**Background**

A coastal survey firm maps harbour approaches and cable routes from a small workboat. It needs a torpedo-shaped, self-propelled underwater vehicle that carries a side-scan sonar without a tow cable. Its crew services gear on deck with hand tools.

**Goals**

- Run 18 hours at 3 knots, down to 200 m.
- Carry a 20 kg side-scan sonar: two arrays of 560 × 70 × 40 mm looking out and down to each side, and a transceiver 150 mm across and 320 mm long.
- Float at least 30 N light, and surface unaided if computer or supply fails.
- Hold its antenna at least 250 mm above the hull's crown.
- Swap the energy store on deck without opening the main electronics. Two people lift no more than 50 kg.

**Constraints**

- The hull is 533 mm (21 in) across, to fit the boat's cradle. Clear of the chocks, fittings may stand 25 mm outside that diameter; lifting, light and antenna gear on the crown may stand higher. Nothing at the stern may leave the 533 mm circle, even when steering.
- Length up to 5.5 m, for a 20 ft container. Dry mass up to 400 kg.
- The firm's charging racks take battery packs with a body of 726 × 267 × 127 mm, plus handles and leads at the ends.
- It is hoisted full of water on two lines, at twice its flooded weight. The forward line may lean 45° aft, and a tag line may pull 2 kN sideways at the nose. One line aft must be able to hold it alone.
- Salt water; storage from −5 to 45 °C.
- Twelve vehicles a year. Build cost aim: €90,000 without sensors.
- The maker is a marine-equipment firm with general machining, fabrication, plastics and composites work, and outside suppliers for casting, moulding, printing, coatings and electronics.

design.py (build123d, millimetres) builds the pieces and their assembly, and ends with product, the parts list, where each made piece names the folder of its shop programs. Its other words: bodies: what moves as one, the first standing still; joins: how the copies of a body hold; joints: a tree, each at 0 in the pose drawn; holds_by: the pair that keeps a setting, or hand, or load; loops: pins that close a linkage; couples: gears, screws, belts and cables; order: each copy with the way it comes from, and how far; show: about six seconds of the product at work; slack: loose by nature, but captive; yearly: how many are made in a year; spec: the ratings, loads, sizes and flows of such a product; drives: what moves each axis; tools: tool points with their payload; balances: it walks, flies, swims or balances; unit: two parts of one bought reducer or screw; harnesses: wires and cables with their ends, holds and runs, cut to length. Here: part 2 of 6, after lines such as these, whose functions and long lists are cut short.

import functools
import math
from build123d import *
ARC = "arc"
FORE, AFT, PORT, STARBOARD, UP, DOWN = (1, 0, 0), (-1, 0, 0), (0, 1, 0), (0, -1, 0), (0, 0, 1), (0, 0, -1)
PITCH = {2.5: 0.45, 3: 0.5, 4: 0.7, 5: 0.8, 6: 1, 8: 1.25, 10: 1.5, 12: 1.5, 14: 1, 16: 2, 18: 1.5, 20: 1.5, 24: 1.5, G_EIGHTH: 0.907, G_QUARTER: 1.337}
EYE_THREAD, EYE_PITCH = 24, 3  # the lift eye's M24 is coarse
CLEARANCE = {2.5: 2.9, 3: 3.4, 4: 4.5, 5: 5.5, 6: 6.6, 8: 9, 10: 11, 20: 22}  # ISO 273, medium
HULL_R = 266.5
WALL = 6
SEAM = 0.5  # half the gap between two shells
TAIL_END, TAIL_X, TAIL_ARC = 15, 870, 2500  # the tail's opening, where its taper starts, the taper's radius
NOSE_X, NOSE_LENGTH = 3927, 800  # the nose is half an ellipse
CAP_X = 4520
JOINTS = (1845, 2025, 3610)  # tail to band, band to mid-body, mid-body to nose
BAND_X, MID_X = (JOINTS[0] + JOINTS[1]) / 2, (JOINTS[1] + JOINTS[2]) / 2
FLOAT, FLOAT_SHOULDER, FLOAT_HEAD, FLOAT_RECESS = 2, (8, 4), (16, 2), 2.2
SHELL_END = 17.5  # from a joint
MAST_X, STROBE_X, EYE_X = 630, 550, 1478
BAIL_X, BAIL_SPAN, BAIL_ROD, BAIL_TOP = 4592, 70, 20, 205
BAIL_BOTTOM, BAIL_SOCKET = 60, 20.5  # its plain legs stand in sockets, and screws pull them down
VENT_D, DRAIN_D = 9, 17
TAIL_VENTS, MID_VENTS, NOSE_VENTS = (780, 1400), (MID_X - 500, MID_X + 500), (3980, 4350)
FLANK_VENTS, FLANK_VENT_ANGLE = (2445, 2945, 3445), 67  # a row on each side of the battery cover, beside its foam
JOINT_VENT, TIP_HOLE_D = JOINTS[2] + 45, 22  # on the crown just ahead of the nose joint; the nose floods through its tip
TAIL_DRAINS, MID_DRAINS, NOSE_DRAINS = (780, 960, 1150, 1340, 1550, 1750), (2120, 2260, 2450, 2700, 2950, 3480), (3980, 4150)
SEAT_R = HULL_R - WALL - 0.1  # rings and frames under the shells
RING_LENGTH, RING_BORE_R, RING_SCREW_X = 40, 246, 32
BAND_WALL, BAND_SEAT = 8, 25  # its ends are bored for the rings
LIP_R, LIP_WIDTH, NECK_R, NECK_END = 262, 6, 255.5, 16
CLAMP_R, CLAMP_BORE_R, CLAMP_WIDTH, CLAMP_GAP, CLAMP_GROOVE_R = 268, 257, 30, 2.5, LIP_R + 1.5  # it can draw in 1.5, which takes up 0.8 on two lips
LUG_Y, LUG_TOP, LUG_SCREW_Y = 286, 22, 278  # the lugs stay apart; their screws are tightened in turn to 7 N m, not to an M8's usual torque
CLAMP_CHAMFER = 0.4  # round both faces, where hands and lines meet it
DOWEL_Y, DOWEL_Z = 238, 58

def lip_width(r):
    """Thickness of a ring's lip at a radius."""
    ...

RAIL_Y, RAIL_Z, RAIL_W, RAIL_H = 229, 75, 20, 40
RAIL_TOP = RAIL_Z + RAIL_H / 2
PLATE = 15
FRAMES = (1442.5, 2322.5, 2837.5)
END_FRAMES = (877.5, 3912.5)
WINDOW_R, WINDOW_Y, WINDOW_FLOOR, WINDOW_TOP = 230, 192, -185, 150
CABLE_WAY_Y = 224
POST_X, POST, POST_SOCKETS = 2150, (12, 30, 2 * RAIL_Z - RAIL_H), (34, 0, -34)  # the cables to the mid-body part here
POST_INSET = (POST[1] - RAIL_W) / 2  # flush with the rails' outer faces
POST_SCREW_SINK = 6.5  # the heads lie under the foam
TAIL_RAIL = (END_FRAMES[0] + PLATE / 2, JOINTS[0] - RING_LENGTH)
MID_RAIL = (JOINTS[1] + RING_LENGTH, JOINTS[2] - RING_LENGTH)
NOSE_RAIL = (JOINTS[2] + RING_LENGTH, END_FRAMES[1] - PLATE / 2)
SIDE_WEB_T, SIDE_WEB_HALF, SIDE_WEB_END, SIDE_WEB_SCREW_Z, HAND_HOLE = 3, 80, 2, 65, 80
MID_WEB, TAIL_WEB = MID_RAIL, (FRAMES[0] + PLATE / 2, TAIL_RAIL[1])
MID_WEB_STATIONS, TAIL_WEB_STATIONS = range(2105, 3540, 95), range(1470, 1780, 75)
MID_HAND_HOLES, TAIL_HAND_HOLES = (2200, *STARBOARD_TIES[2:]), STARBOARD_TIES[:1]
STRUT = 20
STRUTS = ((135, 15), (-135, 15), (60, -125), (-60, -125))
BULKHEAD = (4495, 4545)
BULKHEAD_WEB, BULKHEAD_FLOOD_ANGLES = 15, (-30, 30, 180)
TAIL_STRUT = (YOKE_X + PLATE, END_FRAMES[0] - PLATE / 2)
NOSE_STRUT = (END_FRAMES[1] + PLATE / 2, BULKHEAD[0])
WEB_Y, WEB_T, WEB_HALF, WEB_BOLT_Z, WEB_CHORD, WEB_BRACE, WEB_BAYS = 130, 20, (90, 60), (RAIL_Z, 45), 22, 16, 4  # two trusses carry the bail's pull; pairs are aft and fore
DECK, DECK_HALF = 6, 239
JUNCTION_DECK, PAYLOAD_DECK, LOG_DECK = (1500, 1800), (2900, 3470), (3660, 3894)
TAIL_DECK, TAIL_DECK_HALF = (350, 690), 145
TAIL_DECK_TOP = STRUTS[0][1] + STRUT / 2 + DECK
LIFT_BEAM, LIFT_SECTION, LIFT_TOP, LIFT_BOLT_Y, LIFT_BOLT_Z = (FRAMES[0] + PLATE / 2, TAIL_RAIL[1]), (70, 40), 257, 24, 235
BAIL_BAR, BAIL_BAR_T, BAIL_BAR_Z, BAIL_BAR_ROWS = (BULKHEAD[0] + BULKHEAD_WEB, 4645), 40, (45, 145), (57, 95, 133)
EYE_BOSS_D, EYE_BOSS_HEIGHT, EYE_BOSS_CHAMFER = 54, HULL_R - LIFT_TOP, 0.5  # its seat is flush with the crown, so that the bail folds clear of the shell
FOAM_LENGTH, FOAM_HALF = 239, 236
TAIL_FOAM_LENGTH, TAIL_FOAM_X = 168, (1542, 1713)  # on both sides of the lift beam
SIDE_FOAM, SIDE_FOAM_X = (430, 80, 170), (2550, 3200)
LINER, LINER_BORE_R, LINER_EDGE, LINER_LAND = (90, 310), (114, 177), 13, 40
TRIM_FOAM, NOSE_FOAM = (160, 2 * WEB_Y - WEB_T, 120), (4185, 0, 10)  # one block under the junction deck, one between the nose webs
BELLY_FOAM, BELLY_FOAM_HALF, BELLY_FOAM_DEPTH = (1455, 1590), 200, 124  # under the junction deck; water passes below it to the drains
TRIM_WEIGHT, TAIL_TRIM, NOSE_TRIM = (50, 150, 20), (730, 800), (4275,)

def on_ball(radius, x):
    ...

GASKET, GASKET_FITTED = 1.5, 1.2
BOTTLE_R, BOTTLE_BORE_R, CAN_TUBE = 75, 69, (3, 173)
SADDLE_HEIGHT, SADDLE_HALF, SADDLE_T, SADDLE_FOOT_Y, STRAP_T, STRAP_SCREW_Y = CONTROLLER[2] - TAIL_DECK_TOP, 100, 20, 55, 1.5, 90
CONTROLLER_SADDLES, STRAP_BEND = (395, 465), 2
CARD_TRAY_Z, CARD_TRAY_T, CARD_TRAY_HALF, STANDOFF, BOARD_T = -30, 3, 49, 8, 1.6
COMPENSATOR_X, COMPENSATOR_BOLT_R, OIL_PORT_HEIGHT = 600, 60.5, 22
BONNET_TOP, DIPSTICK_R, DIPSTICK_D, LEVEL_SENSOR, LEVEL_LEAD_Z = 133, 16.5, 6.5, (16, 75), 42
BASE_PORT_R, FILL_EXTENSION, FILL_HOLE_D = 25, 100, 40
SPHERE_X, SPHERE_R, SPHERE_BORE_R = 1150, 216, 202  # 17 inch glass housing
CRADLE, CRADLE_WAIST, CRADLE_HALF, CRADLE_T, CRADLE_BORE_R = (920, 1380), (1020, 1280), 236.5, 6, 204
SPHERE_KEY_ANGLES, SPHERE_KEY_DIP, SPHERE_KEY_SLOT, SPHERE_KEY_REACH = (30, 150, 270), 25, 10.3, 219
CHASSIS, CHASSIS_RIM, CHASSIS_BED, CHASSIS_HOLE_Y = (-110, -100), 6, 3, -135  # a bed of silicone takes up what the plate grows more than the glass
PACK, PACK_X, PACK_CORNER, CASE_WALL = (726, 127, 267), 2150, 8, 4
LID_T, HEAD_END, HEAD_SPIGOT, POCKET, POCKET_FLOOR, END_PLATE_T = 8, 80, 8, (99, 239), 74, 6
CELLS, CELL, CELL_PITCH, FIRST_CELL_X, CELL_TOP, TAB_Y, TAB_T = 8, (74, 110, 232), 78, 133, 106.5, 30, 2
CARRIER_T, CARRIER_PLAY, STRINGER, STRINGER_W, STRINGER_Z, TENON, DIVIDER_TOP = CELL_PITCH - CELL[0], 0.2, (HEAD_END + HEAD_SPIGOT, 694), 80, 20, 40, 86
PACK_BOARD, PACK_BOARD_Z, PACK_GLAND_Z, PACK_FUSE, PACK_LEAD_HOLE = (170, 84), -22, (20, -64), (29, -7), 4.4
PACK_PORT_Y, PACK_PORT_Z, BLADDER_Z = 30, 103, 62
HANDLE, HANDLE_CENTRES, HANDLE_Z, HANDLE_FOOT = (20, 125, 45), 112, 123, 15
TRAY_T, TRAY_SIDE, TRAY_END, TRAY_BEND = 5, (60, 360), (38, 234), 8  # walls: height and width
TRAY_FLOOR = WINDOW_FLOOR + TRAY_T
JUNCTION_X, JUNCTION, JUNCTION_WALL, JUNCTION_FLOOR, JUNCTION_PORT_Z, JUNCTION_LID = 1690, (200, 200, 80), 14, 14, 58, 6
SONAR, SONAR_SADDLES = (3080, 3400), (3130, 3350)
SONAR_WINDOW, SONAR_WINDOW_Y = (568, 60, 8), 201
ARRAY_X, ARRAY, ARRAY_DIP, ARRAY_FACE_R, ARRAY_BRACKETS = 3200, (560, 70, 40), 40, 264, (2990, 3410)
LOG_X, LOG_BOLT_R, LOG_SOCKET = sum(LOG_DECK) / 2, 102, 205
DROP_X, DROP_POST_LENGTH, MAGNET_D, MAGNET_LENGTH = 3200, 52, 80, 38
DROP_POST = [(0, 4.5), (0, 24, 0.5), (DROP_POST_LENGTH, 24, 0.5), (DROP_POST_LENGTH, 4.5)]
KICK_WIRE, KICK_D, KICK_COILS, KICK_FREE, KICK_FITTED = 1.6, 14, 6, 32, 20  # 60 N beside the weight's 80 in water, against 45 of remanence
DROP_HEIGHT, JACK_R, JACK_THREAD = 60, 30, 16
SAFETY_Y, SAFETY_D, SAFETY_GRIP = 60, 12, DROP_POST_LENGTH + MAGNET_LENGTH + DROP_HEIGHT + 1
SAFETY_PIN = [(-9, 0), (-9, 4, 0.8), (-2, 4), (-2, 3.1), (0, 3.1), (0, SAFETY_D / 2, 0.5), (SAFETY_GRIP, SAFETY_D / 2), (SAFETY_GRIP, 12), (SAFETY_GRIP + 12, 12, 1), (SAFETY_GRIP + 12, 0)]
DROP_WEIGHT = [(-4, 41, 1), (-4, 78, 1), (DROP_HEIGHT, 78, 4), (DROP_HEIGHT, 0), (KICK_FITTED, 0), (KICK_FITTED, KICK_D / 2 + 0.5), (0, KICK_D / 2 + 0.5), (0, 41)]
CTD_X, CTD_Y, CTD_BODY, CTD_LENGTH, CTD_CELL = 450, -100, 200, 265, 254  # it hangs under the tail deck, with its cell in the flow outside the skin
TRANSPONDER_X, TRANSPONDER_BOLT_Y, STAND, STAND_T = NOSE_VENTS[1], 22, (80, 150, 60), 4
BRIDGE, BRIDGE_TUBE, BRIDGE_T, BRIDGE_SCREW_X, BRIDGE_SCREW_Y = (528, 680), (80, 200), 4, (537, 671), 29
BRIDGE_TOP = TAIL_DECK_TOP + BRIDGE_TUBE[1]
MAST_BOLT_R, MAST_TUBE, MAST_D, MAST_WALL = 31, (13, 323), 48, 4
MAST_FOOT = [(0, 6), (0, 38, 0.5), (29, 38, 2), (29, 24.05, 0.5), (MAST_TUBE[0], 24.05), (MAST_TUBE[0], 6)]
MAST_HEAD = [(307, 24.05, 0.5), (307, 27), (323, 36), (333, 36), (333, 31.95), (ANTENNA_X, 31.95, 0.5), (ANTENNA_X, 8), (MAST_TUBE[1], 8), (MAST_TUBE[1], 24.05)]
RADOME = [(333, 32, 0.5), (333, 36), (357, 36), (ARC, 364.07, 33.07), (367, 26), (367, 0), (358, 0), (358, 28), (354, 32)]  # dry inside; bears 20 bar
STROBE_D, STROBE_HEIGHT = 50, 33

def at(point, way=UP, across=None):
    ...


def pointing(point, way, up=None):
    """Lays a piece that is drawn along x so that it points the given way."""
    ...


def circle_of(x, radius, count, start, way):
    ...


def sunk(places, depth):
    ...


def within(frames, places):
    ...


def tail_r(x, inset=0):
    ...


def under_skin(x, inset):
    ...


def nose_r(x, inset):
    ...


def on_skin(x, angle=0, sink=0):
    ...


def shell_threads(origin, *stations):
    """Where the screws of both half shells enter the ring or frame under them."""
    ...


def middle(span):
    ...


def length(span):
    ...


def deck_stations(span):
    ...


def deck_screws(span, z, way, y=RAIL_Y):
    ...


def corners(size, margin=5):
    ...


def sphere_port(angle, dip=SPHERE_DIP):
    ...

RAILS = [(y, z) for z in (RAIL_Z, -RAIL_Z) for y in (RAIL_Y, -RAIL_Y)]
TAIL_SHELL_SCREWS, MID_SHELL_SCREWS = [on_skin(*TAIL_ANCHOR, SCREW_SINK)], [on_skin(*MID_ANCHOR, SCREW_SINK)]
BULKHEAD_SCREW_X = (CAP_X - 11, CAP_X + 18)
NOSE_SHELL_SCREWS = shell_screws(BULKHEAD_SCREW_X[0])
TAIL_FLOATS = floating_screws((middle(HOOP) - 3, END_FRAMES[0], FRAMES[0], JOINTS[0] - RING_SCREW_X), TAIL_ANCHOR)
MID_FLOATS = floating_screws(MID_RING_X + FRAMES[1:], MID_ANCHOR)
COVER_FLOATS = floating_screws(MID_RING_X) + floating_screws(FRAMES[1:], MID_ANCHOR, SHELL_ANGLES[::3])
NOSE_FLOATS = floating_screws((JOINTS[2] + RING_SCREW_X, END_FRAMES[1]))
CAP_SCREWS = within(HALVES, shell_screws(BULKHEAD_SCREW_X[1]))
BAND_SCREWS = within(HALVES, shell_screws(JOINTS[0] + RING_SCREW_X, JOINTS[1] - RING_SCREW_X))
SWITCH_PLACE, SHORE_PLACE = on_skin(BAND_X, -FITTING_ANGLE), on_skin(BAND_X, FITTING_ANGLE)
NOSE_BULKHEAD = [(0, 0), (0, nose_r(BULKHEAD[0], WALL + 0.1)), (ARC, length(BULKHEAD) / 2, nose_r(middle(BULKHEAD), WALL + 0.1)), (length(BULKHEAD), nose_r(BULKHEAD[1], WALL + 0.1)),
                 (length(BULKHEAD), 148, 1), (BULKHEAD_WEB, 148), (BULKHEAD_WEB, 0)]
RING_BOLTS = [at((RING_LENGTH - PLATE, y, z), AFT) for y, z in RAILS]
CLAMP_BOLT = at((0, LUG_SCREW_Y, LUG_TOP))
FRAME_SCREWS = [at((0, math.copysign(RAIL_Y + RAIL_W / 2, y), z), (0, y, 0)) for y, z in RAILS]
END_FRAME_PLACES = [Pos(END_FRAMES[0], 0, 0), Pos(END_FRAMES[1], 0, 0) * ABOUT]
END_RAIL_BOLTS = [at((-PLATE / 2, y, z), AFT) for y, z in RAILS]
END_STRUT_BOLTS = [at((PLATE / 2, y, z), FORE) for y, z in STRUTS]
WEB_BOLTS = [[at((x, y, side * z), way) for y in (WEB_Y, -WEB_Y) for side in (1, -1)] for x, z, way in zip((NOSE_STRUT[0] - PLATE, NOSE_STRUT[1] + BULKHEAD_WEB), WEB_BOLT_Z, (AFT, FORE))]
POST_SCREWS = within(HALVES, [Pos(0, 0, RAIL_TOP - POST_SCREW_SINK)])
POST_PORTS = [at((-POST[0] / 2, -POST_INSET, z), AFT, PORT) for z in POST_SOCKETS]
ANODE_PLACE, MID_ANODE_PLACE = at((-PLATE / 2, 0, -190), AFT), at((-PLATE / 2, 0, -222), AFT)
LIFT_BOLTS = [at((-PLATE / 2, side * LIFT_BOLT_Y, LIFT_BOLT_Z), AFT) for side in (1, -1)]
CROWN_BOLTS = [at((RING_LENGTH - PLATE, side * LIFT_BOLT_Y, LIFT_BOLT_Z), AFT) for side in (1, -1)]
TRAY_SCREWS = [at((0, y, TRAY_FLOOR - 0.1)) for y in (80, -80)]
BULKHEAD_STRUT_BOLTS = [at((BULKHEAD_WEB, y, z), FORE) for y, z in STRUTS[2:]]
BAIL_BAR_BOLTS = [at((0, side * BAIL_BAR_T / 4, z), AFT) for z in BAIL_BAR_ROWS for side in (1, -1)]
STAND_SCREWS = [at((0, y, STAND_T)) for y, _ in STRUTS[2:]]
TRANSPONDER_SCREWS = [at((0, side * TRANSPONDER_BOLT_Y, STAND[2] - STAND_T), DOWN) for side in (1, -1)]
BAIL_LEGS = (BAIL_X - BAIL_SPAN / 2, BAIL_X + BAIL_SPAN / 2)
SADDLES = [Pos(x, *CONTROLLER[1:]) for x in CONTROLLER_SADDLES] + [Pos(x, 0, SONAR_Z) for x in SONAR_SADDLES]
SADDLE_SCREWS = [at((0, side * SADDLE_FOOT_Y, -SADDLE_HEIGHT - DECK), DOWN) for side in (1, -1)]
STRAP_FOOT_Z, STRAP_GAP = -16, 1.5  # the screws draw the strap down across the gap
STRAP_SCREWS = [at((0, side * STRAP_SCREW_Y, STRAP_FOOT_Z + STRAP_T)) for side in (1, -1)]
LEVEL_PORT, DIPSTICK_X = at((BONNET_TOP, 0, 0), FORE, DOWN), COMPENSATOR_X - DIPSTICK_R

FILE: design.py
SPHERE_KEYS = [sphere_port(angle, SPHERE_KEY_DIP) for angle in SPHERE_KEY_ANGLES]
UPRIGHT = pointing((0, 0, 0), UP, AFT)
CHASSIS_EDGE, CHASSIS_SEAT = [[on_ball(r, CHASSIS[0]), (ARC, *on_ball(r, CHASSIS[0] + CHASSIS_RIM / 2)), on_ball(r, CHASSIS[0] + CHASSIS_RIM)] for r in (SPHERE_BORE_R - CHASSIS_BED, SPHERE_BORE_R)]
CHASSIS_PLATE = [(CHASSIS[0], 0), *CHASSIS_EDGE, (CHASSIS[1], CHASSIS_EDGE[-1][1]), (CHASSIS[1], 0)]

PACKS = [Pos(PACK_X, side * PACK[1] / 2, TRAY_FLOOR + PACK[2] / 2) for side in (1, -1)]
HEAD_X = LID_T + GASKET_FITTED
LID_HOLES = [(side * HANDLE_CENTRES / 2, k * HANDLE_Z / 3) for side in (1, -1) for k in (-3, -1, 1, 3)]
HANDLES = [at((0, 0, HANDLE_Z), AFT, UP), at((PACK[0], 0, HANDLE_Z), FORE, UP)]
HANDLE_SCREWS = [Pos(0, side * HANDLE_CENTRES / 2, HANDLE_FOOT) for side in (1, -1)]
PACK_FILLER, PACK_RELIEF, PACK_BLADDER = at((0, -PACK_PORT_Y, PACK_PORT_Z), AFT), at((0, PACK_PORT_Y, PACK_PORT_Z), AFT), at((0, 0, BLADDER_Z), AFT, PORT)
PACK_GLANDS = [at((0, 0, z), AFT) for z in PACK_GLAND_Z]
PACK_BOARD_PLACE = at((POCKET_FLOOR - STANDOFF, 0, PACK_BOARD_Z), AFT, UP)
CELL_X = [FIRST_CELL_X + k * CELL_PITCH for k in range(CELLS)]
CELL_LINKS = [Pos(x + CELL_PITCH / 2, TAB_Y * (-1) ** k, CELL_TOP + TAB_T) for k, x in enumerate(CELL_X[:-1])]
CELL_FLOOR = CELL_TOP - CELL[2]
DIVIDER_X = [x - CELL_PITCH / 2 for x in CELL_X]
STRINGERS = [at((0, 0, CELL_FLOOR), DOWN, FORE), *[at((0, side * CELL[1] / 2, STRINGER_Z), (0, side, 0), FORE) for side in (1, -1)]]
# A fuse's place is the root of the tab that is fast to the cells, with x toward its lead
CELL_FUSE = pointing((CELL_X[-1] - 12, -TAB_Y - 4, CELL_TOP + TAB_T), AFT, UP)
TAP_FUSES = [pointing(spot, (0, -spot.Y, 0), UP) for spot in (
    Vector(CELL_X[0] + 7, 10 - TAB_Y, CELL_TOP + TAB_T), *[link.position + (0, -10 * (-1) ** k, 1) for k, link in enumerate(CELL_LINKS)], Vector(CELL_X[-1] + 7, 10 - TAB_Y, CELL_TOP + TAB_T))]

JUNCTION_PLACE = Pos(JUNCTION_X, 0, -RAIL_TOP)
POWER_BOARD_PLACE = Pos(0, 0, JUNCTION_FLOOR + STANDOFF)
JUNCTION_LID_HOLES = [(x, y) for x in (-92, 0, 92) for y in (-92, 0, 92) if x or y]
JUNCTION_FILLER = at((40, -JUNCTION[1] / 2, JUNCTION_PORT_Z), STARBOARD)
JUNCTION_BOLTS = [at((x, y, -DECK), DOWN) for x, y in corners(JUNCTION, 9)]

ARRAYS = [Pos(ARRAY_X, 0, 0) * Rot(side * (90 + ARRAY_DIP), 0, 0) * Pos(0, 0, ARRAY_FACE_R) for side in (-1, 1)]
ARRAY_SCREWS = [Pos(x - ARRAY_X, y, -20) for x in ARRAY_BRACKETS for y in (22, -22)]
BRACKET_SCREWS = [at((0, y, -RAIL_TOP)) for y in (140, -140)]
LOG_PLACE = Pos(LOG_X, 0, -RAIL_TOP - DECK)
LOG_SCREWS = [Rot(0, 0, 45 + 90 * k) * Pos(LOG_BOLT_R, 0, DECK) for k in range(4)]
LOG_PORT = Rot(0, 0, LOG_SOCKET) * at((105, 0, 58), FORE)
SONAR_PORTS = {"power": at((-20, 35, 0), AFT), "data": at((-20, -35, 0), AFT), "port": at((length(SONAR) + 20, 35, 0), FORE), "starboard": at((length(SONAR) + 20, -35, 0), FORE)}
DROP_PLACE = pointing((DROP_X, 0, -RAIL_TOP - DECK), DOWN, FORE)
DROP_CABLE_HOLE = (3070, -140)
JACK_HOLES = circle_of(DROP_HEIGHT, JACK_R, 2, 0, FORE)
SAFETY_PLACE = at((DROP_X, SAFETY_Y, -RAIL_TOP - DECK), DOWN)
CTD_PLACE = Pos(CTD_X, CTD_Y, TAIL_DECK_TOP - DECK)
CTD_SCREWS = [at((x, 0, DECK)) for x in (-30, 30)]
BRIDGE_SCREWS = [at((x, side * BRIDGE_SCREW_Y, TAIL_DECK_TOP + BRIDGE_T)) for x in BRIDGE_SCREW_X for side in (1, -1)]
MAST_PLACE = pointing((MAST_X, 0, BRIDGE_TOP), UP, AFT)
MAST_SCREWS = circle_of(-BRIDGE_T, MAST_BOLT_R, 4, 45, AFT)
STROBE_SCREW = at((STROBE_X, 0, BRIDGE_TOP - BRIDGE_T), DOWN)


# ======================================================================================================
# Features

ON_TOP, BELOW, AHEAD = (Align.CENTER, Align.CENTER, Align.MIN), (Align.CENTER, Align.CENTER, Align.MAX), (Align.MIN, Align.CENTER, Align.CENTER)


def chamfered(points):
    """The list of points with each chamfered corner replaced by its two ends."""
    flat = [Vector(p[1:] if p[0] == ARC else p[:2]) for p in points]
    out = []
    for k, p in enumerate(points):
        if p[0] == ARC or len(p) == 2:
            out.append(p)
        else:
            ends = [flat[k] + (flat[n % len(flat)] - flat[k]).normalized() * p[2] for n in (k - 1, k + 1)]
            out += [(v.X, v.Y) for v in ends]
    return out


def profile(points, plane=Plane.XY):
    """A closed sketch of lines and arcs."""
    points = chamfered(points)
    with BuildSketch(plane) as sketch:
        with BuildLine():
            for k, p in enumerate(points):
                following = points[(k + 1) % len(points)]
                if p[0] == ARC:
                    ThreePointArc(points[k - 1], p[1:], following)
                elif following[0] != ARC:
                    Line(p, following)
        make_face()
    return sketch.sketch


def tap_drill(size):
    return round(size - PITCH[size], 2 if size <= 3 else 1)


class RoundCut(BasePartObject):
    """Cuts a hole of the given (radius, z) outline at each location."""

    def __init__(self, outline):
        points = [(0, 0, outline[0][1]), *[(r, 0, z) for r, z in outline]] + ([(0, 0, outline[-1][1])] if outline[-1][0] else [])
        super().__init__(Solid.revolve(Face(Wire.make_polygon(points)), 360, Axis.Z), mode=Mode.SUBTRACT)


class Drilled(RoundCut):
    """A plain hole, from `above` the location to `depth` under it."""

    def __init__(self, d, depth, above=1):
        super().__init__([(d / 2, above), (d / 2, -depth)])


class Countersunk(RoundCut):
    """Clearance hole and 90 degree seat for a screw whose top lies at the location; its head is ISO 10642's unless given."""

    def __init__(self, size, depth, head_d=None):
        head, r = (head_d or 2.24 * size) / 2, CLEARANCE[size] / 2
        super().__init__([(head + 0.6, 0.6), (r, r - head), (r, -depth)])


class Floating(RoundCut):
    """Oversize hole and recess in a shell, for a shoulder screw that seats at the location."""

    def __init__(self):
        hole, recess, floor = FLOAT_SHOULDER[0] / 2 + FLOAT, FLOAT_HEAD[0] / 2 + FLOAT, HULL_R - SEAT_R - FLOAT_RECESS
        super().__init__([(recess, floor + WALL), (recess, floor), (hole, floor), (hole, -1)])


class Tapped(RoundCut):
    """A thread at its major diameter; a blind one has the tap drill's room and point under it."""

    def __init__(self, size, depth, through=False):
        r, floor = tap_drill(size) / 2, depth + 2 * PITCH[size]
        super().__init__([(size / 2, 1), (size / 2, -depth)] + ([] if through else [(r, -depth), (r, -floor), (0, -floor - 0.6 * r)]))


class Reamed(RoundCut):
    """A blind H7 hole, with the drill's room and point under it."""

    def __init__(self, d, depth):
        r = d / 2 - 0.1
        super().__init__([(d / 2, 1), (d / 2, -depth), (r, -depth), (r, -depth - 1), (0, -depth - 1 - 0.6 * r)])


# ======================================================================================================
# Skin. Lower shells are drawn crown up, as they are formed.

TAIL_SHELL = (TAIL_END, JOINTS[0] - SHELL_END)
MID_SHELL = (JOINTS[1] + SHELL_END, JOINTS[2] - SHELL_END)
NOSE_SHELL = (JOINTS[2] + SHELL_END, CAP_X - SEAM)
BAND_LENGTH = JOINTS[1] - JOINTS[0] - 2 * NECK_END


def tail_section(inset, start, end):
    taper_end = min(end, TAIL_X)
    half_way = (start + taper_end) / 2
    straight = [(end, HULL_R - inset)] if end > TAIL_X else []
    return profile([(start, 0), (start, tail_r(start, inset)), (ARC, half_way, tail_r(half_way, inset)), (taper_end, tail_r(taper_end, inset)), *straight, (end, 0)])


def nose_section(inset, start):
    """Half section of the nose, about the middle of its ellipse."""
    curve = [under_skin(NOSE_X + NOSE_LENGTH * math.sin(math.radians(a)), inset) for a in range(0, 91, 3)]
    with BuildSketch() as section:
        with BuildLine():
            Spline([(x - NOSE_X, round(r, 6)) for x, r in curve], tangents=[(1, 0), (0, -1)])
            Polyline((NOSE_LENGTH - inset, 0), (start - NOSE_X, 0), (start - NOSE_X, HULL_R - inset), (0, HULL_R - inset))
        make_face()
    return section.sketch


@functools.cache
def tail_shell():
    with BuildPart() as shell:
        revolve(tail_section(0, *TAIL_SHELL) - tail_section(WALL, *TAIL_SHELL), Axis.X, 180)
        split(bisect_by=Plane.XY.offset(SEAM))
        with Locations(TAIL_SHELL_SCREWS):
            Countersunk(6, 2 * WALL)
        with Locations(TAIL_FLOATS):
            Floating()
    return shell.part


def make_upper_tail_shell():
    with BuildPart() as shell:
        add(tail_shell())
        for x, d in ((MAST_X, 80), (STROBE_X, STROBE_D + 4), (EYE_X, 60), (DIPSTICK_X, DIPSTICK_D)):
            with Locations((x, 0, HULL_R)):
                Drilled(d, 60)
        with Locations([on_skin(x) for x in TAIL_VENTS]):
            Drilled(VENT_D, 2 * WALL)
    return shell.part


def make_lower_tail_shell():
    with BuildPart() as shell:
        add(tail_shell())
        with Locations((CTD_X, -CTD_Y, HULL_R)):
            Drilled(30, 100)  # the CTD's cell stands through
        with Locations((COMPENSATOR_X + BASE_PORT_R, 0, HULL_R)):
            Drilled(FILL_HOLE_D, 60)  # the oil pump's coupler goes in here
        with Locations([on_skin(x) for x in TAIL_DRAINS]):
            Drilled(DRAIN_D, 2 * WALL)
    return shell.part


def mid_shell(floats):
    with BuildPart() as shell:
        with BuildSketch(Plane.YZ):
            Circle(HULL_R)
            Circle(HULL_R - WALL, mode=Mode.SUBTRACT)
        extrude(amount=length(MID_SHELL) / 2, both=True)
        split(bisect_by=Plane.XY.offset(SEAM))
        with Locations((-MID_X, 0, 0)):
            with Locations(MID_SHELL_SCREWS):
                Countersunk(6, 2 * WALL)
            with Locations(floats):
                Floating()
    return shell.part


def make_battery_cover():
    with BuildPart() as shell:
        add(mid_shell(COVER_FLOATS))
        with Locations((-MID_X, 0, 0)), Locations([on_skin(x) for x in MID_VENTS] + [on_skin(x, side * FLANK_VENT_ANGLE) for x in FLANK_VENTS for side in (1, -1)]):
            Drilled(VENT_D, 2 * WALL)
    return shell.part


def sonar_windows():
    with BuildSketch() as windows:
        with Locations([(ARRAY_X - MID_X, side * SONAR_WINDOW_Y) for side in (1, -1)]):
            RectangleRounded(*SONAR_WINDOW)
    return windows.sketch


def make_lower_mid_shell():
    with BuildPart() as shell:
        add(mid_shell(MID_FLOATS))
        extrude(sonar_windows(), HULL_R, mode=Mode.SUBTRACT)
        with Locations((DROP_X - MID_X, 0, HULL_R)):
            Drilled(170, 60)  # the drop weight falls through
        with Locations((-MID_X, 0, 0)), Locations([on_skin(x) for x in MID_DRAINS]):
            Drilled(DRAIN_D, 2 * WALL)
    return shell.part


@functools.cache
def nose_shell():
    with BuildPart() as shell:
        with BuildSketch() as wall:
            add(nose_section(0, NOSE_SHELL[0]) - nose_section(WALL, NOSE_SHELL[0]))
            split(bisect_by=Plane.YZ.offset(NOSE_SHELL[1] - NOSE_X), keep=Keep.BOTTOM)
        revolve(wall.sketch, Axis.X, 180)
        split(bisect_by=Plane.XY.offset(SEAM))
        with Locations((-NOSE_X, 0, 0)):
            with Locations(NOSE_SHELL_SCREWS):
                Countersunk(6, 2 * WALL)
            with Locations(NOSE_FLOATS):
                Floating()
    return shell.part


def make_upper_nose_shell():
    with BuildPart() as shell:
        add(nose_shell())
        with Locations((-NOSE_X, 0, 0)), Locations([on_skin(x) for x in (JOINT_VENT, *NOSE_VENTS)]):
            Drilled(VENT_D, 2 * WALL)
    return shell.part


def make_lower_nose_shell():
    with BuildPart() as shell:
        add(nose_shell())
        with Locations((LOG_X - NOSE_X, 0, HULL_R)):
            Drilled(210, 60)  # the velocity log looks through
        with Locations((-NOSE_X, 0, 0)), Locations([on_skin(x) for x in NOSE_DRAINS]):
            Drilled(DRAIN_D, 2 * WALL)
    return shell.part


def make_nose_cap():
    with BuildPart() as cap:
        with BuildSketch() as wall:
            add(nose_section(0, NOSE_SHELL[0]) - nose_section(WALL, NOSE_SHELL[0]))
            split(bisect_by=Plane.YZ.offset(CAP_X + SEAM - NOSE_X))
        revolve(wall.sketch, Axis.X)
        with Locations((-NOSE_X, 0, 0)):
            with Locations(CAP_SCREWS):
                Countersunk(6, 2 * WALL)
            with Locations([(x, 0, BAIL_TOP) for x in BAIL_LEGS]):
                Drilled(CLEARANCE[BAIL_ROD], 120)
            with Locations([at((x, 0, -BAIL_TOP), DOWN) for x in BAIL_LEGS]):
                Drilled(DRAIN_D, 120)  # drains, which also pass the bail's screws and their driver
        with Locations(at((NOSE_LENGTH, 0, 0), FORE)):
            Drilled(TIP_HOLE_D, 2 * WALL)
    return cap.part


def make_band():
    with BuildPart() as band:
        with BuildSketch(Plane.YZ):
            Circle(HULL_R)
            Circle(HULL_R - BAND_WALL, mode=Mode.SUBTRACT)
        extrude(amount=BAND_LENGTH / 2, both=True)
        with Locations(at((BAND_LENGTH / 2, 0, 0), FORE), at((-BAND_LENGTH / 2, 0, 0), AFT)):
            Drilled(2 * (HULL_R - WALL), BAND_SEAT)
        with Locations((-BAND_X, 0, 0)):
            with Locations(BAND_SCREWS):
                Countersunk(6, 2 * WALL)
            for place, size in ((SWITCH_PLACE, 20), (SHORE_PLACE, 24)):
                with Locations(place):
                    Tapped(size, 2 * WALL, through=True)
    return band.part


def make_nose_bail():
    bend_z = BAIL_TOP - BAIL_SPAN / 2 - BAIL_BOTTOM
    with BuildPart() as bail:
        with BuildLine(Plane.XZ) as path:
            Line((-BAIL_SPAN / 2, 0), (-BAIL_SPAN / 2, bend_z))
            CenterArc((0, bend_z), BAIL_SPAN / 2, 180, -180)
            Line((BAIL_SPAN / 2, bend_z), (BAIL_SPAN / 2, 0))
        with BuildSketch(), Locations((-BAIL_SPAN / 2, 0)):
            Circle(BAIL_ROD / 2)
        sweep(path=path.line)
        with Locations([at((x - BAIL_X, 0, 0), DOWN) for x in BAIL_LEGS]):
            Tapped(10, 18)
    return bail.part


def make_mast_foot():
    with BuildPart() as foot:
        revolve(profile(MAST_FOOT), Axis.X)  # the bore is tapped M12 x 1.5 for the gland
        with Locations(sunk(MAST_SCREWS, BRIDGE_T)):
            Tapped(5, 14)
    return foot.part


def make_mast_tube():
    with BuildPart() as tube:
        with BuildSketch(Plane.YZ):
            Circle(MAST_D / 2)
            Circle(MAST_D / 2 - MAST_WALL, mode=Mode.SUBTRACT)
        extrude(amount=length(MAST_TUBE))
    return tube.part


def make_mast_head():
    with BuildPart() as head:
        revolve(profile(MAST_HEAD), Axis.X)
    return head.part


def make_radome():
    with BuildPart() as radome:
        revolve(profile(RADOME), Axis.X)
    return radome.part


# ======================================================================================================
# Section joints and frame


def make_joining_ring():
    with BuildPart() as ring:
        revolve(profile([(0, 0), (0, LIP_R), (LIP_WIDTH, LIP_R), (lip_width(NECK_R), NECK_R), (NECK_END, NECK_R), (NECK_END, SEAT_R), (RING_LENGTH, SEAT_R), (RING_LENGTH, 0)]), Axis.X)
        with BuildSketch(Plane.YZ) as bore:
            Circle(RING_BORE_R)
            with GridLocations(2 * (RAIL_Y + 18), 2 * (RAIL_Z + 15), 2, 2):
                Rectangle(60, 80, mode=Mode.SUBTRACT)  # lugs for the rails
            with Locations((0, LIFT_TOP)):
                Rectangle(LIFT_SECTION[0] + 10, 2 * LIFT_SECTION[1], mode=Mode.SUBTRACT)  # and for the lift beam
            fillet(bore.vertices().filter_by(lambda v: abs(v.Y) > 1), 9)
        extrude(amount=RING_LENGTH, mode=Mode.SUBTRACT)
        with Locations(RING_BOLTS + CROWN_BOLTS):
            Drilled(CLEARANCE[10], PLATE)
            Drilled(17.5, 0, above=RING_LENGTH)
        with Locations(at((0, DOWEL_Y, DOWEL_Z), AFT)):
            Reamed(6, 9)
        with Locations(at((0, -DOWEL_Y, DOWEL_Z), AFT)):
            Drilled(6.2, 9)  # the other ring's dowel slides in
        with Locations(shell_threads(JOINTS[0], JOINTS[0] + RING_SCREW_X)):
            Tapped(6, 16, through=True)
    return ring.part

def make_clamp_half():
    with BuildPart() as clamp:
        with BuildSketch(Plane.YZ) as outline:
            Circle(CLAMP_R)
            Rectangle(2 * LUG_Y, 2 * LUG_TOP)
            fillet(outline.vertices().filter_by(lambda v: abs(v.X) < CLAMP_R and v.Y > 1), 4.5)
            fillet(outline.vertices().filter_by(lambda v: abs(v.X) > LUG_Y - 1 and v.Y > 1), 1)
            Circle(CLAMP_BORE_R, mode=Mode.SUBTRACT)
        extrude(amount=CLAMP_WIDTH / 2, both=True)
        vee = [(side * lip_width(r), r) for side, r in ((-1, NECK_R), (-1, CLAMP_GROOVE_R), (1, CLAMP_GROOVE_R), (1, NECK_R))]
        revolve(profile(vee), Axis.X, mode=Mode.SUBTRACT)  # bears on the flanks of two lips, clear of their rims
        split(bisect_by=Plane.XY.offset(CLAMP_GAP))
        sides = clamp.faces().sort_by(Axis.X)
        chamfer(sides[0].edges() + sides[-1].edges(), CLAMP_CHAMFER)
        with Locations(CLAMP_BOLT):
            Drilled(CLEARANCE[8], LUG_TOP)
        with Locations((0, -LUG_SCREW_Y, LUG_TOP)):
            Tapped(8, LUG_TOP, through=True)
    return clamp.part


def rail(span, frames, decks, web=()):
    with BuildPart() as bar:
        Box(length(span), RAIL_W, RAIL_H, align=AHEAD)
        with Locations(at((0, 0, 0), AFT), at((length(span), 0, 0), FORE)):
            Tapped(10, 23)
        for x in frames:
            with Locations(at((x - span[0], RAIL_W / 2, 0), PORT)):
                Drilled(CLEARANCE[6], RAIL_W)
        with Locations([(x - span[0], 0, RAIL_H / 2) for deck in decks for x in deck_stations(deck)]):
            Tapped(5, 12)
        for x in web:
            with Locations(at((x - span[0], RAIL_W / 2, SIDE_WEB_SCREW_Z - RAIL_Z), PORT)):
                Tapped(6, RAIL_W, through=True)
    return bar.part


def make_tail_rail():
    return rail(TAIL_RAIL, FRAMES[:1], (CRADLE, CRADLE_WAIST, JUNCTION_DECK), TAIL_WEB_STATIONS)


def make_mid_rail():
    with BuildPart() as bar:
        add(rail(MID_RAIL, FRAMES[1:], (PAYLOAD_DECK,), MID_WEB_STATIONS))
        with Locations((POST_X - MID_RAIL[0], 0, RAIL_H / 2)):
            Drilled(CLEARANCE[5], RAIL_H)
            Drilled(10, POST_SCREW_SINK)
    return bar.part


def side_web(span, stations, hand_holes, frames=()):
    with BuildPart() as web:
        with BuildSketch(Plane.XZ):
            RectangleRounded(length(span) - 2 * SIDE_WEB_END, 2 * SIDE_WEB_HALF, 6)
            with Locations([(x - middle(span), side * SIDE_WEB_SCREW_Z) for x in stations for side in (1, -1)]):
                Circle(CLEARANCE[6] / 2, mode=Mode.SUBTRACT)
            with Locations([(x - middle(span), 0) for x in hand_holes]):
                Circle(HAND_HOLE / 2, mode=Mode.SUBTRACT)  # at the plugs and cable ties
            for x in frames:
                with Locations((x - middle(span), 0)):
                    RectangleRounded(PLATE + 4, 2 * RAIL_Z - RAIL_H + 2, 2, mode=Mode.SUBTRACT)  # a frame stands through
                    with GridLocations(1, 2 * SIDE_WEB_HALF, 1, 2):
                        SlotCenterToCenter(2 * (SIDE_WEB_HALF - RAIL_Z), 12, 90, mode=Mode.SUBTRACT)  # and the heads of its screws
        extrude(amount=-SIDE_WEB_T)
    return web.part


def make_mid_web():
    return side_web(MID_WEB, MID_WEB_STATIONS, MID_HAND_HOLES, FRAMES[1:])


def make_tail_web():
    return side_web(TAIL_WEB, TAIL_WEB_STATIONS, TAIL_HAND_HOLES)


def make_connector_post():
    with BuildPart() as post:
        with Locations((0, -POST_INSET, 0)):
            Box(*POST)
        with Locations(POST_PORTS):
            Tapped(16, POST[0], through=True)
        with Locations(sunk(POST_SCREWS, RAIL_H - POST_SCREW_SINK)):
            Tapped(5, 8)
    return post.part


def make_nose_rail():
    return rail(NOSE_RAIL, (), (LOG_DECK,))


def make_tail_strut():
    with BuildPart() as bar:
        Box(length(TAIL_STRUT), STRUT, STRUT, align=AHEAD)
        with Locations(at((0, 0, 0), AFT), at((length(TAIL_STRUT), 0, 0), FORE)):
            Tapped(8, 17)
        with Locations([(x - TAIL_STRUT[0], 0, STRUT / 2) for x in deck_stations(TAIL_DECK)]):
            Tapped(5, STRUT, through=True)
        with Locations([(x - TAIL_STRUT[0], 0, STRUT / 2) for x in TAIL_TRIM]):
            Tapped(6, STRUT, through=True)
        with Locations((COMPENSATOR_X - TAIL_STRUT[0], 0, STRUT / 2)):
            Drilled(CLEARANCE[6], STRUT)
    return bar.part


def make_nose_strut():
    with BuildPart() as bar:
        Box(length(NOSE_STRUT), STRUT, STRUT, align=AHEAD)
        with Locations(at((0, 0, 0), AFT), at((length(NOSE_STRUT), 0, 0), FORE)):
            Tapped(8, 22)
        with Locations([(x - NOSE_STRUT[0], 0, STRUT / 2) for x in (*NOSE_TRIM, TRANSPONDER_X)]):
            Tapped(6, STRUT, through=True)
    return bar.part


def make_nose_web():
    long, land = length(NOSE_STRUT), 26

    def edge(x, side, inset=0):
        return x, side * (WEB_HALF[0] + (WEB_HALF[1] - WEB_HALF[0]) * x / long - inset)

    nodes = [edge(land + (long - 2 * land) * min(max(k, 0), WEB_BAYS) / WEB_BAYS, (-1) ** k, WEB_CHORD - WEB_BRACE / 2) for k in range(-1, WEB_BAYS + 2)]
    with BuildPart() as web:
        with BuildSketch(Plane.XZ):
            Polygon(edge(0, -1), edge(long, -1), edge(long, 1), edge(0, 1), align=None)
            for k in range(WEB_BAYS + 1):
                with BuildSketch(mode=Mode.SUBTRACT) as window:
                    Polygon(*nodes[k:k + 3][::(-1) ** (k + 1)], align=None)
                    offset(amount=-WEB_BRACE / 2, kind=Kind.INTERSECTION)
                    fillet(window.vertices(), 8)
        extrude(amount=WEB_T / 2, both=True)
        with Locations((-NOSE_STRUT[0], -WEB_Y, 0)), Locations(sunk(WEB_BOLTS[0][:2], PLATE) + sunk(WEB_BOLTS[1][:2], BULKHEAD_WEB)):
            Tapped(10, 23)
    return web.part


@functools.cache
def ring_frame():
    with BuildPart() as frame:
        with BuildSketch(Plane.YZ):
            Circle(SEAT_R)
            with BuildSketch(mode=Mode.SUBTRACT):
                Circle(WINDOW_R)
                with Locations((0, (WINDOW_FLOOR + WINDOW_TOP) / 2)):
                    Rectangle(2 * WINDOW_Y, WINDOW_TOP - WINDOW_FLOOR, mode=Mode.INTERSECT)
            with Locations([(math.copysign(RAIL_Y + RAIL_W, y), z) for y, z in RAILS]):
                Rectangle(3 * RAIL_W, RAIL_H + 0.4, mode=Mode.SUBTRACT)
            with Locations((CABLE_WAY_Y, 0), (-CABLE_WAY_Y, 0)):
                RectangleRounded(32, 84, 12, mode=Mode.SUBTRACT)
        extrude(amount=PLATE / 2, both=True)
        with Locations(shell_threads(FRAMES[0], FRAMES[0])):
            Tapped(6, 12)
        with Locations(sunk(FRAME_SCREWS, RAIL_W)):
            Tapped(6, 12)
    return frame.part


def make_lift_frame():
    with BuildPart() as frame:
        add(ring_frame())
        with Locations(LIFT_BOLTS):
            Drilled(CLEARANCE[10], PLATE)
    return frame.part


def make_battery_frame():
    with BuildPart() as frame:
        add(ring_frame())
        split(bisect_by=Plane.XY.offset(RAIL_TOP - 1), keep=Keep.BOTTOM)  # open above, so that the packs lift out
        with Locations(sunk(TRAY_SCREWS, TRAY_T - 0.1)):
            Tapped(5, 13)
        with Locations(MID_ANODE_PLACE):
            Tapped(6, PLATE, through=True)
    return frame.part


def end_frame(windows, strut_bolts):
    with BuildPart() as frame:
        with BuildSketch(Plane.YZ):
            Circle(SEAT_R)
            add(windows, mode=Mode.SUBTRACT)
        extrude(amount=PLATE / 2, both=True)
        for places, size in ((END_RAIL_BOLTS, 10), (strut_bolts, 8)):
            with Locations(places):
                Drilled(CLEARANCE[size], PLATE)
        with Locations(ANODE_PLACE):
            Tapped(6, PLATE, through=True)
        with Locations(shell_threads(END_FRAMES[0], END_FRAMES[0])):
            Tapped(6, 12)
    return frame.part


def make_end_frame():
    with BuildSketch() as windows:
        with Locations((0, 52)):
            RectangleRounded(220, 300, 40)
        with GridLocations(320, 250, 2, 2):
            Circle(34)
        with Locations((CABLE_WAY_Y - 24, 0), (24 - CABLE_WAY_Y, 0)):
            RectangleRounded(80, 84, 12)
    return end_frame(windows.sketch, END_STRUT_BOLTS)


def make_nose_frame():
    with BuildSketch() as window, Locations((0, 52)):
        RectangleRounded(200, 300, 40)  # it is solid between the webs and the rails
    with BuildPart() as frame:
        add(end_frame(window.sketch, END_STRUT_BOLTS[2:]))
        with Locations(END_FRAME_PLACES[1].inverse()), Locations(WEB_BOLTS[0]):
            Drilled(CLEARANCE[10], PLATE)
    return frame.part


def make_nose_bulkhead():
    with BuildPart() as bulkhead:
        revolve(profile(NOSE_BULKHEAD), Axis.X)
        with Locations(BULKHEAD_STRUT_BOLTS + BAIL_BAR_BOLTS):
            Drilled(CLEARANCE[8], BULKHEAD_WEB)
        with Locations((-BULKHEAD[0], 0, 0)), Locations(WEB_BOLTS[1]):
            Drilled(CLEARANCE[10], BULKHEAD_WEB)
        with Locations([Rot(angle, 0, 0) * at((BULKHEAD_WEB, 0, 130), FORE) for angle in BULKHEAD_FLOOD_ANGLES]):
            Drilled(25, BULKHEAD_WEB)  # the cap floods and drains here
        with Locations(shell_threads(BULKHEAD[0], *BULKHEAD_SCREW_X)):
            Tapped(6, 12)
    return bulkhead.part


def make_bail_bar():
    low, high = BAIL_BAR_Z
    under_cap = [(x, min(high, round(nose_r(x, WALL + 3)))) for x in (BAIL_BAR[1], 4610, 4575, BAIL_BAR[0])]
    with BuildPart() as bar:  # it reaches up to the skin, so that little of the bail stands free
        extrude(profile([(x - BAIL_BAR[0], z) for x, z in [(BAIL_BAR[0], low), (BAIL_BAR[1], low), *under_cap]], Plane.XZ), BAIL_BAR_T / 2, both=True)
        with Locations(BAIL_BAR_BOLTS):
            Tapped(8, 22)
        with Locations([(x - BAIL_BAR[0], 0, BAIL_BOTTOM) for x in BAIL_LEGS]):
            Drilled(BAIL_SOCKET, 0, above=high)
            Drilled(CLEARANCE[10], BAIL_BOTTOM - low)
    return bar.part


def make_transponder_stand():
    with BuildPart() as stand:
        with BuildSketch(Plane.XZ), Locations((0, STAND[2] / 2)):
            Rectangle(STAND[0], STAND[2])
            Rectangle(STAND[0] - 2 * STAND_T, STAND[2] - 2 * STAND_T, mode=Mode.SUBTRACT)
        extrude(amount=STAND[1] / 2, both=True)
        with Locations(STAND_SCREWS + TRANSPONDER_SCREWS):
            Drilled(CLEARANCE[6], STAND_T)
        with Locations(sunk(STAND_SCREWS + TRANSPONDER_SCREWS, STAND_T - STAND[2])):
            Drilled(11, STAND_T)  # each screw and its driver come through the far wall
    return stand.part


def make_lift_beam():
    with BuildPart() as beam:  # it ties the lift frame to the band's joint, and so takes a pull along the hull
        Box(length(LIFT_BEAM), *LIFT_SECTION, align=(Align.MIN, Align.CENTER, Align.MAX))
        with Locations((EYE_X - LIFT_BEAM[0], 0, EYE_BOSS_HEIGHT)):
            Cylinder(EYE_BOSS_D / 2, EYE_BOSS_HEIGHT, align=BELOW)
            chamfer(beam.edges().sort_by(Axis.Z)[-1], EYE_BOSS_CHAMFER)
            Tapped(EYE_THREAD, LIFT_SECTION[1] + EYE_BOSS_HEIGHT, through=True)  # seat and thread of an M24 swivel hoist ring
        with Locations([at((x, side * LIFT_BOLT_Y, LIFT_BOLT_Z - LIFT_TOP), way) for x, way in ((0, AFT), (length(LIFT_BEAM), FORE)) for side in (1, -1)]):
            Tapped(10, 23)
    return beam.part


def deck(span):
    """A plate that is screwed under the lower rails; its top lies on z = 0."""
    with BuildPart() as plate:
        with BuildSketch():
            RectangleRounded(length(span), 2 * DECK_HALF, 6)
        extrude(amount=-DECK)
        with Locations((-middle(span), 0, 0)), Locations(deck_screws(span, -DECK, DOWN)):
            Countersunk(5, DECK)
    return plate.part


def make_junction_deck():
    with BuildPart() as plate:
        add(deck(JUNCTION_DECK))
        with Locations((JUNCTION_X - middle(JUNCTION_DECK), 0, 0)), Locations(JUNCTION_BOLTS):
            Drilled(CLEARANCE[6], DECK)
        with GridLocations(130, 320, 2, 2):
            Drilled(80, DECK)
    return plate.part


def make_payload_deck():
    with BuildPart() as plate:
        add(deck(PAYLOAD_DECK))
        with Locations((-middle(PAYLOAD_DECK), 0, RAIL_TOP)):
            with Locations(within(SADDLES[2:], SADDLE_SCREWS) + within([Pos(x, 0, 0) for x in ARRAY_BRACKETS], BRACKET_SCREWS)):
                Drilled(CLEARANCE[6], DECK)
            with Locations((DROP_X, 0, -RAIL_TOP)):
                Drilled(CLEARANCE[8], DECK)
                with GridLocations(2 * (DROP_X - DROP_CABLE_HOLE[0]), -2 * DROP_CABLE_HOLE[1], 2, 2):
                    Drilled(80, DECK)
            with Locations(SAFETY_PLACE):
                Tapped(8, DECK, through=True)
    return plate.part


def make_log_deck():
    with BuildPart() as plate:
        add(deck(LOG_DECK))
        with BuildSketch():
            Circle(85.5)
            with PolarLocations(85, 1, LOG_SOCKET):
                RectangleRounded(46, 22, 3)  # passes the log's socket
        extrude(amount=-DECK, mode=Mode.SUBTRACT)
        with Locations(sunk(LOG_SCREWS, DECK)):
            Drilled(CLEARANCE[6], DECK)
    return plate.part


def make_tail_deck():
    with BuildPart() as plate:
        with BuildSketch():
            RectangleRounded(length(TAIL_DECK), 2 * TAIL_DECK_HALF, 6)
        extrude(amount=-DECK)
        with Locations((-middle(TAIL_DECK), 0, -TAIL_DECK_TOP)):
            with Locations(deck_screws(TAIL_DECK, TAIL_DECK_TOP, UP, STRUTS[0][0])):
                Countersunk(5, DECK)
            with Locations(within(SADDLES[:2], SADDLE_SCREWS) + within([CTD_PLACE], CTD_SCREWS)):
                Drilled(CLEARANCE[6], DECK)
            with Locations(sunk(BRIDGE_SCREWS, BRIDGE_T)):
                Tapped(5, DECK, through=True)
            with Locations((COMPENSATOR_X, 0, TAIL_DECK_TOP)):
                Drilled(60, DECK)  # passes the level sensor and the dipstick
            with Locations((CTD_X, CTD_Y, TAIL_DECK_TOP)):
                Drilled(22, DECK)  # passes the CTD's socket
    return plate.part


def make_mast_bridge():
    with BuildPart() as bridge:
        with BuildSketch(Plane.YZ), Locations((0, BRIDGE_TUBE[1] / 2)):
            Rectangle(*BRIDGE_TUBE)
            Rectangle(BRIDGE_TUBE[0] - 2 * BRIDGE_T, BRIDGE_TUBE[1] - 2 * BRIDGE_T, mode=Mode.SUBTRACT)
        extrude(amount=length(BRIDGE) / 2, both=True)
        with Locations((-middle(BRIDGE), 0, -TAIL_DECK_TOP)):
            with Locations(BRIDGE_SCREWS + within([MAST_PLACE], MAST_SCREWS)):
                Drilled(CLEARANCE[5], BRIDGE_T)
            for x, d in ((MAST_X, 25), (STROBE_X, CLEARANCE[6])):
                with Locations((x, 0, BRIDGE_TOP)):
                    Drilled(d, BRIDGE_T)
            with Locations((COMPENSATOR_X + 3, 0, TAIL_DECK_TOP + BRIDGE_T)):
                Drilled(25, BRIDGE_T)  # passes the level sensor, with its lead and plug
            with Locations([(DIPSTICK_X, 0, z) for z in (BRIDGE_TOP, TAIL_DECK_TOP + BRIDGE_T)]):
                Drilled(DIPSTICK_D, BRIDGE_T)
            for screws, d in ((BRIDGE_SCREWS + within([MAST_PLACE], MAST_SCREWS), 9.5), ([STROBE_SCREW], 11)):
                with Locations(sunk(screws, BRIDGE_T - BRIDGE_TUBE[1])):
                    Drilled(d, BRIDGE_T)  # each screw and its driver come through the far wall
    return bridge.part


def make_saddle():
    with BuildPart() as saddle:
        with BuildSketch(Plane.YZ):
            with Locations((0, -SADDLE_HEIGHT)):
                Rectangle(2 * SADDLE_HALF, SADDLE_HEIGHT + STRAP_FOOT_Z - STRAP_GAP, align=(Align.CENTER, Align.MIN))
            Circle(BOTTLE_R, mode=Mode.SUBTRACT)
        extrude(amount=SADDLE_T / 2, both=True)
        with Locations(sunk(SADDLE_SCREWS, DECK)):
            Tapped(6, 17)
        with Locations(sunk(STRAP_SCREWS, STRAP_T + STRAP_GAP)):
            Tapped(5, 16)
    return saddle.part


def make_saddle_strap():
    t, foot, bend = STRAP_T, STRAP_FOOT_Z, STRAP_BEND
    with BuildPart() as strap:
        with BuildSketch(Plane.YZ) as omega:
            add(profile([(SADDLE_HALF, foot), (SADDLE_HALF, foot + t), (BOTTLE_R + t, foot + t), (BOTTLE_R + t, 0), (ARC, 0, BOTTLE_R + t), (-BOTTLE_R - t, 0), (-BOTTLE_R - t, foot + t),
                         (-SADDLE_HALF, foot + t), (-SADDLE_HALF, foot), (-BOTTLE_R, foot), (-BOTTLE_R, 0), (ARC, 0, BOTTLE_R), (BOTTLE_R, 0), (BOTTLE_R, foot)]))
            for corner, radius in (((BOTTLE_R + t, foot + t), bend), ((BOTTLE_R, foot), bend + t)):
                fillet(omega.vertices().filter_by(lambda v: math.dist((abs(v.X), v.Y), corner) < 0.01), radius)
        extrude(amount=SADDLE_T / 2, both=True)
        with Locations(STRAP_SCREWS):
            Drilled(CLEARANCE[5], t)
    return strap.part


# ======================================================================================================
# Buoyancy and trim. The foam is rigid closed-cell PVC of 150 kg/m3, good for 200 m


def make_foam_block():
    with BuildPart() as block:
        with BuildSketch(Plane.YZ):
            Circle(SEAT_R)
            with Locations((0, RAIL_TOP)):
                Rectangle(2 * FOAM_HALF, HULL_R, align=(Align.CENTER, Align.MIN), mode=Mode.INTERSECT)
        extrude(amount=FOAM_LENGTH / 2, both=True)
    return block.part


def make_tail_foam():
    inside = LIFT_SECTION[0] / 2 + 3
    with BuildPart() as block:
        with BuildSketch(Plane.YZ):
            Circle(SEAT_R)
            with Locations((inside, RAIL_TOP)):
                Rectangle(FOAM_HALF - inside, HULL_R, align=Align.MIN, mode=Mode.INTERSECT)
        extrude(amount=TAIL_FOAM_LENGTH / 2, both=True)
    return block.part


def make_belly_foam():
    with BuildPart() as block:
        with BuildSketch(Plane.YZ):
            Circle(HULL_R - WALL - 2.5)
            with Locations((0, -RAIL_TOP - DECK)):
                Rectangle(2 * BELLY_FOAM_HALF, BELLY_FOAM_DEPTH, align=(Align.CENTER, Align.MAX), mode=Mode.INTERSECT)
        extrude(amount=length(BELLY_FOAM))
    return block.part


def make_side_foam():
    with BuildPart() as block:
        with BuildSketch(Plane.XZ):
            RectangleRounded(SIDE_FOAM[0], SIDE_FOAM[2], 12)
        extrude(amount=SIDE_FOAM[1] / 2, both=True)
    return block.part


def make_trim_foam():
    with BuildPart() as block:
        Box(*TRIM_FOAM, align=ON_TOP)
    return block.part


def liner_back():
    """The back of a liner follows the shell in four cones; the glue fills the rest."""
    return [(x, tail_r(x, WALL + 0.1)) for x in range(LINER[0], LINER[1] + 1, length(LINER) // 4)]


def liner_land(x):
    """Half width of the upright land along a liner's edge."""
    return math.sqrt(tail_r(x, WALL + 0.1) ** 2 - LINER_LAND**2)


def make_tail_liner():
    a, m, b = LINER[0], middle(LINER), LINER[1]
    with BuildPart() as liner:
        revolve(profile([*zip(LINER, LINER_BORE_R), *liner_back()[::-1]]), Axis.X, 180)
        plan = [(a, -liner_land(a)), (ARC, m, -liner_land(m)), (b, -liner_land(b)), (b, liner_land(b)), (ARC, m, liner_land(m)), (a, liner_land(a))]
        extrude(profile(plan, Plane.XY.offset(LINER_EDGE)), HULL_R, UP, mode=Mode.INTERSECT)
    return liner.part


def make_trim_weight():
    with BuildPart() as weight:
        Box(*TRIM_WEIGHT, align=ON_TOP)
        with Locations([(0, y, TRIM_WEIGHT[2]) for y, _ in STRUTS[2:]]):
            Drilled(CLEARANCE[6], TRIM_WEIGHT[2])
    return weight.part


def make_drop_weight():
    with BuildPart() as weight:
        revolve(profile(DROP_WEIGHT), Axis.X)
        with Locations(JACK_HOLES):  # two M8 screws carry it, and jack it off the magnet
            Tapped(8, DROP_HEIGHT, through=True)
            Drilled(CLEARANCE[8], DROP_HEIGHT - JACK_THREAD)
        with Locations(at((DROP_HEIGHT, SAFETY_Y, 0), FORE)):
            Drilled(SAFETY_D + 1.5, DROP_HEIGHT + 4)
    return weight.part


def make_safety_pin():
    with BuildPart() as pin:
        revolve(profile(SAFETY_PIN), Axis.X)
    return pin.part


def make_kick_spring():
    with BuildPart() as spring:
        Cylinder(KICK_D / 2, KICK_FITTED, align=ON_TOP)
        Hole(KICK_D / 2 - KICK_WIRE)
    return spring.part


def make_drop_post():
    with BuildPart() as post:
        revolve(profile(DROP_POST), Axis.X)
    return post.part


def make_array_bracket():
    back = [(ARRAYS[0] * Pos(0, y, -ARRAY[2])).position for y in (-ARRAY[1] / 2, ARRAY[1] / 2)]
    half = [(back[0].Y, -RAIL_TOP - DECK), (back[0].Y, back[0].Z), (back[1].Y, back[1].Z), (120, back[1].Z), (90, -140)]
    with BuildPart() as bracket:
        extrude(profile(half + [(-y, z) for y, z in half[::-1]], Plane.YZ), PLATE / 2, both=True)
        with Locations(sunk(BRACKET_SCREWS, DECK)):
            Tapped(6, 16)
        with Locations((-ARRAY_BRACKETS[0], 0, 0)), Locations(within(ARRAYS, sunk(ARRAY_SCREWS[:2], 20))):
            Tapped(6, 12)
    return bracket.part
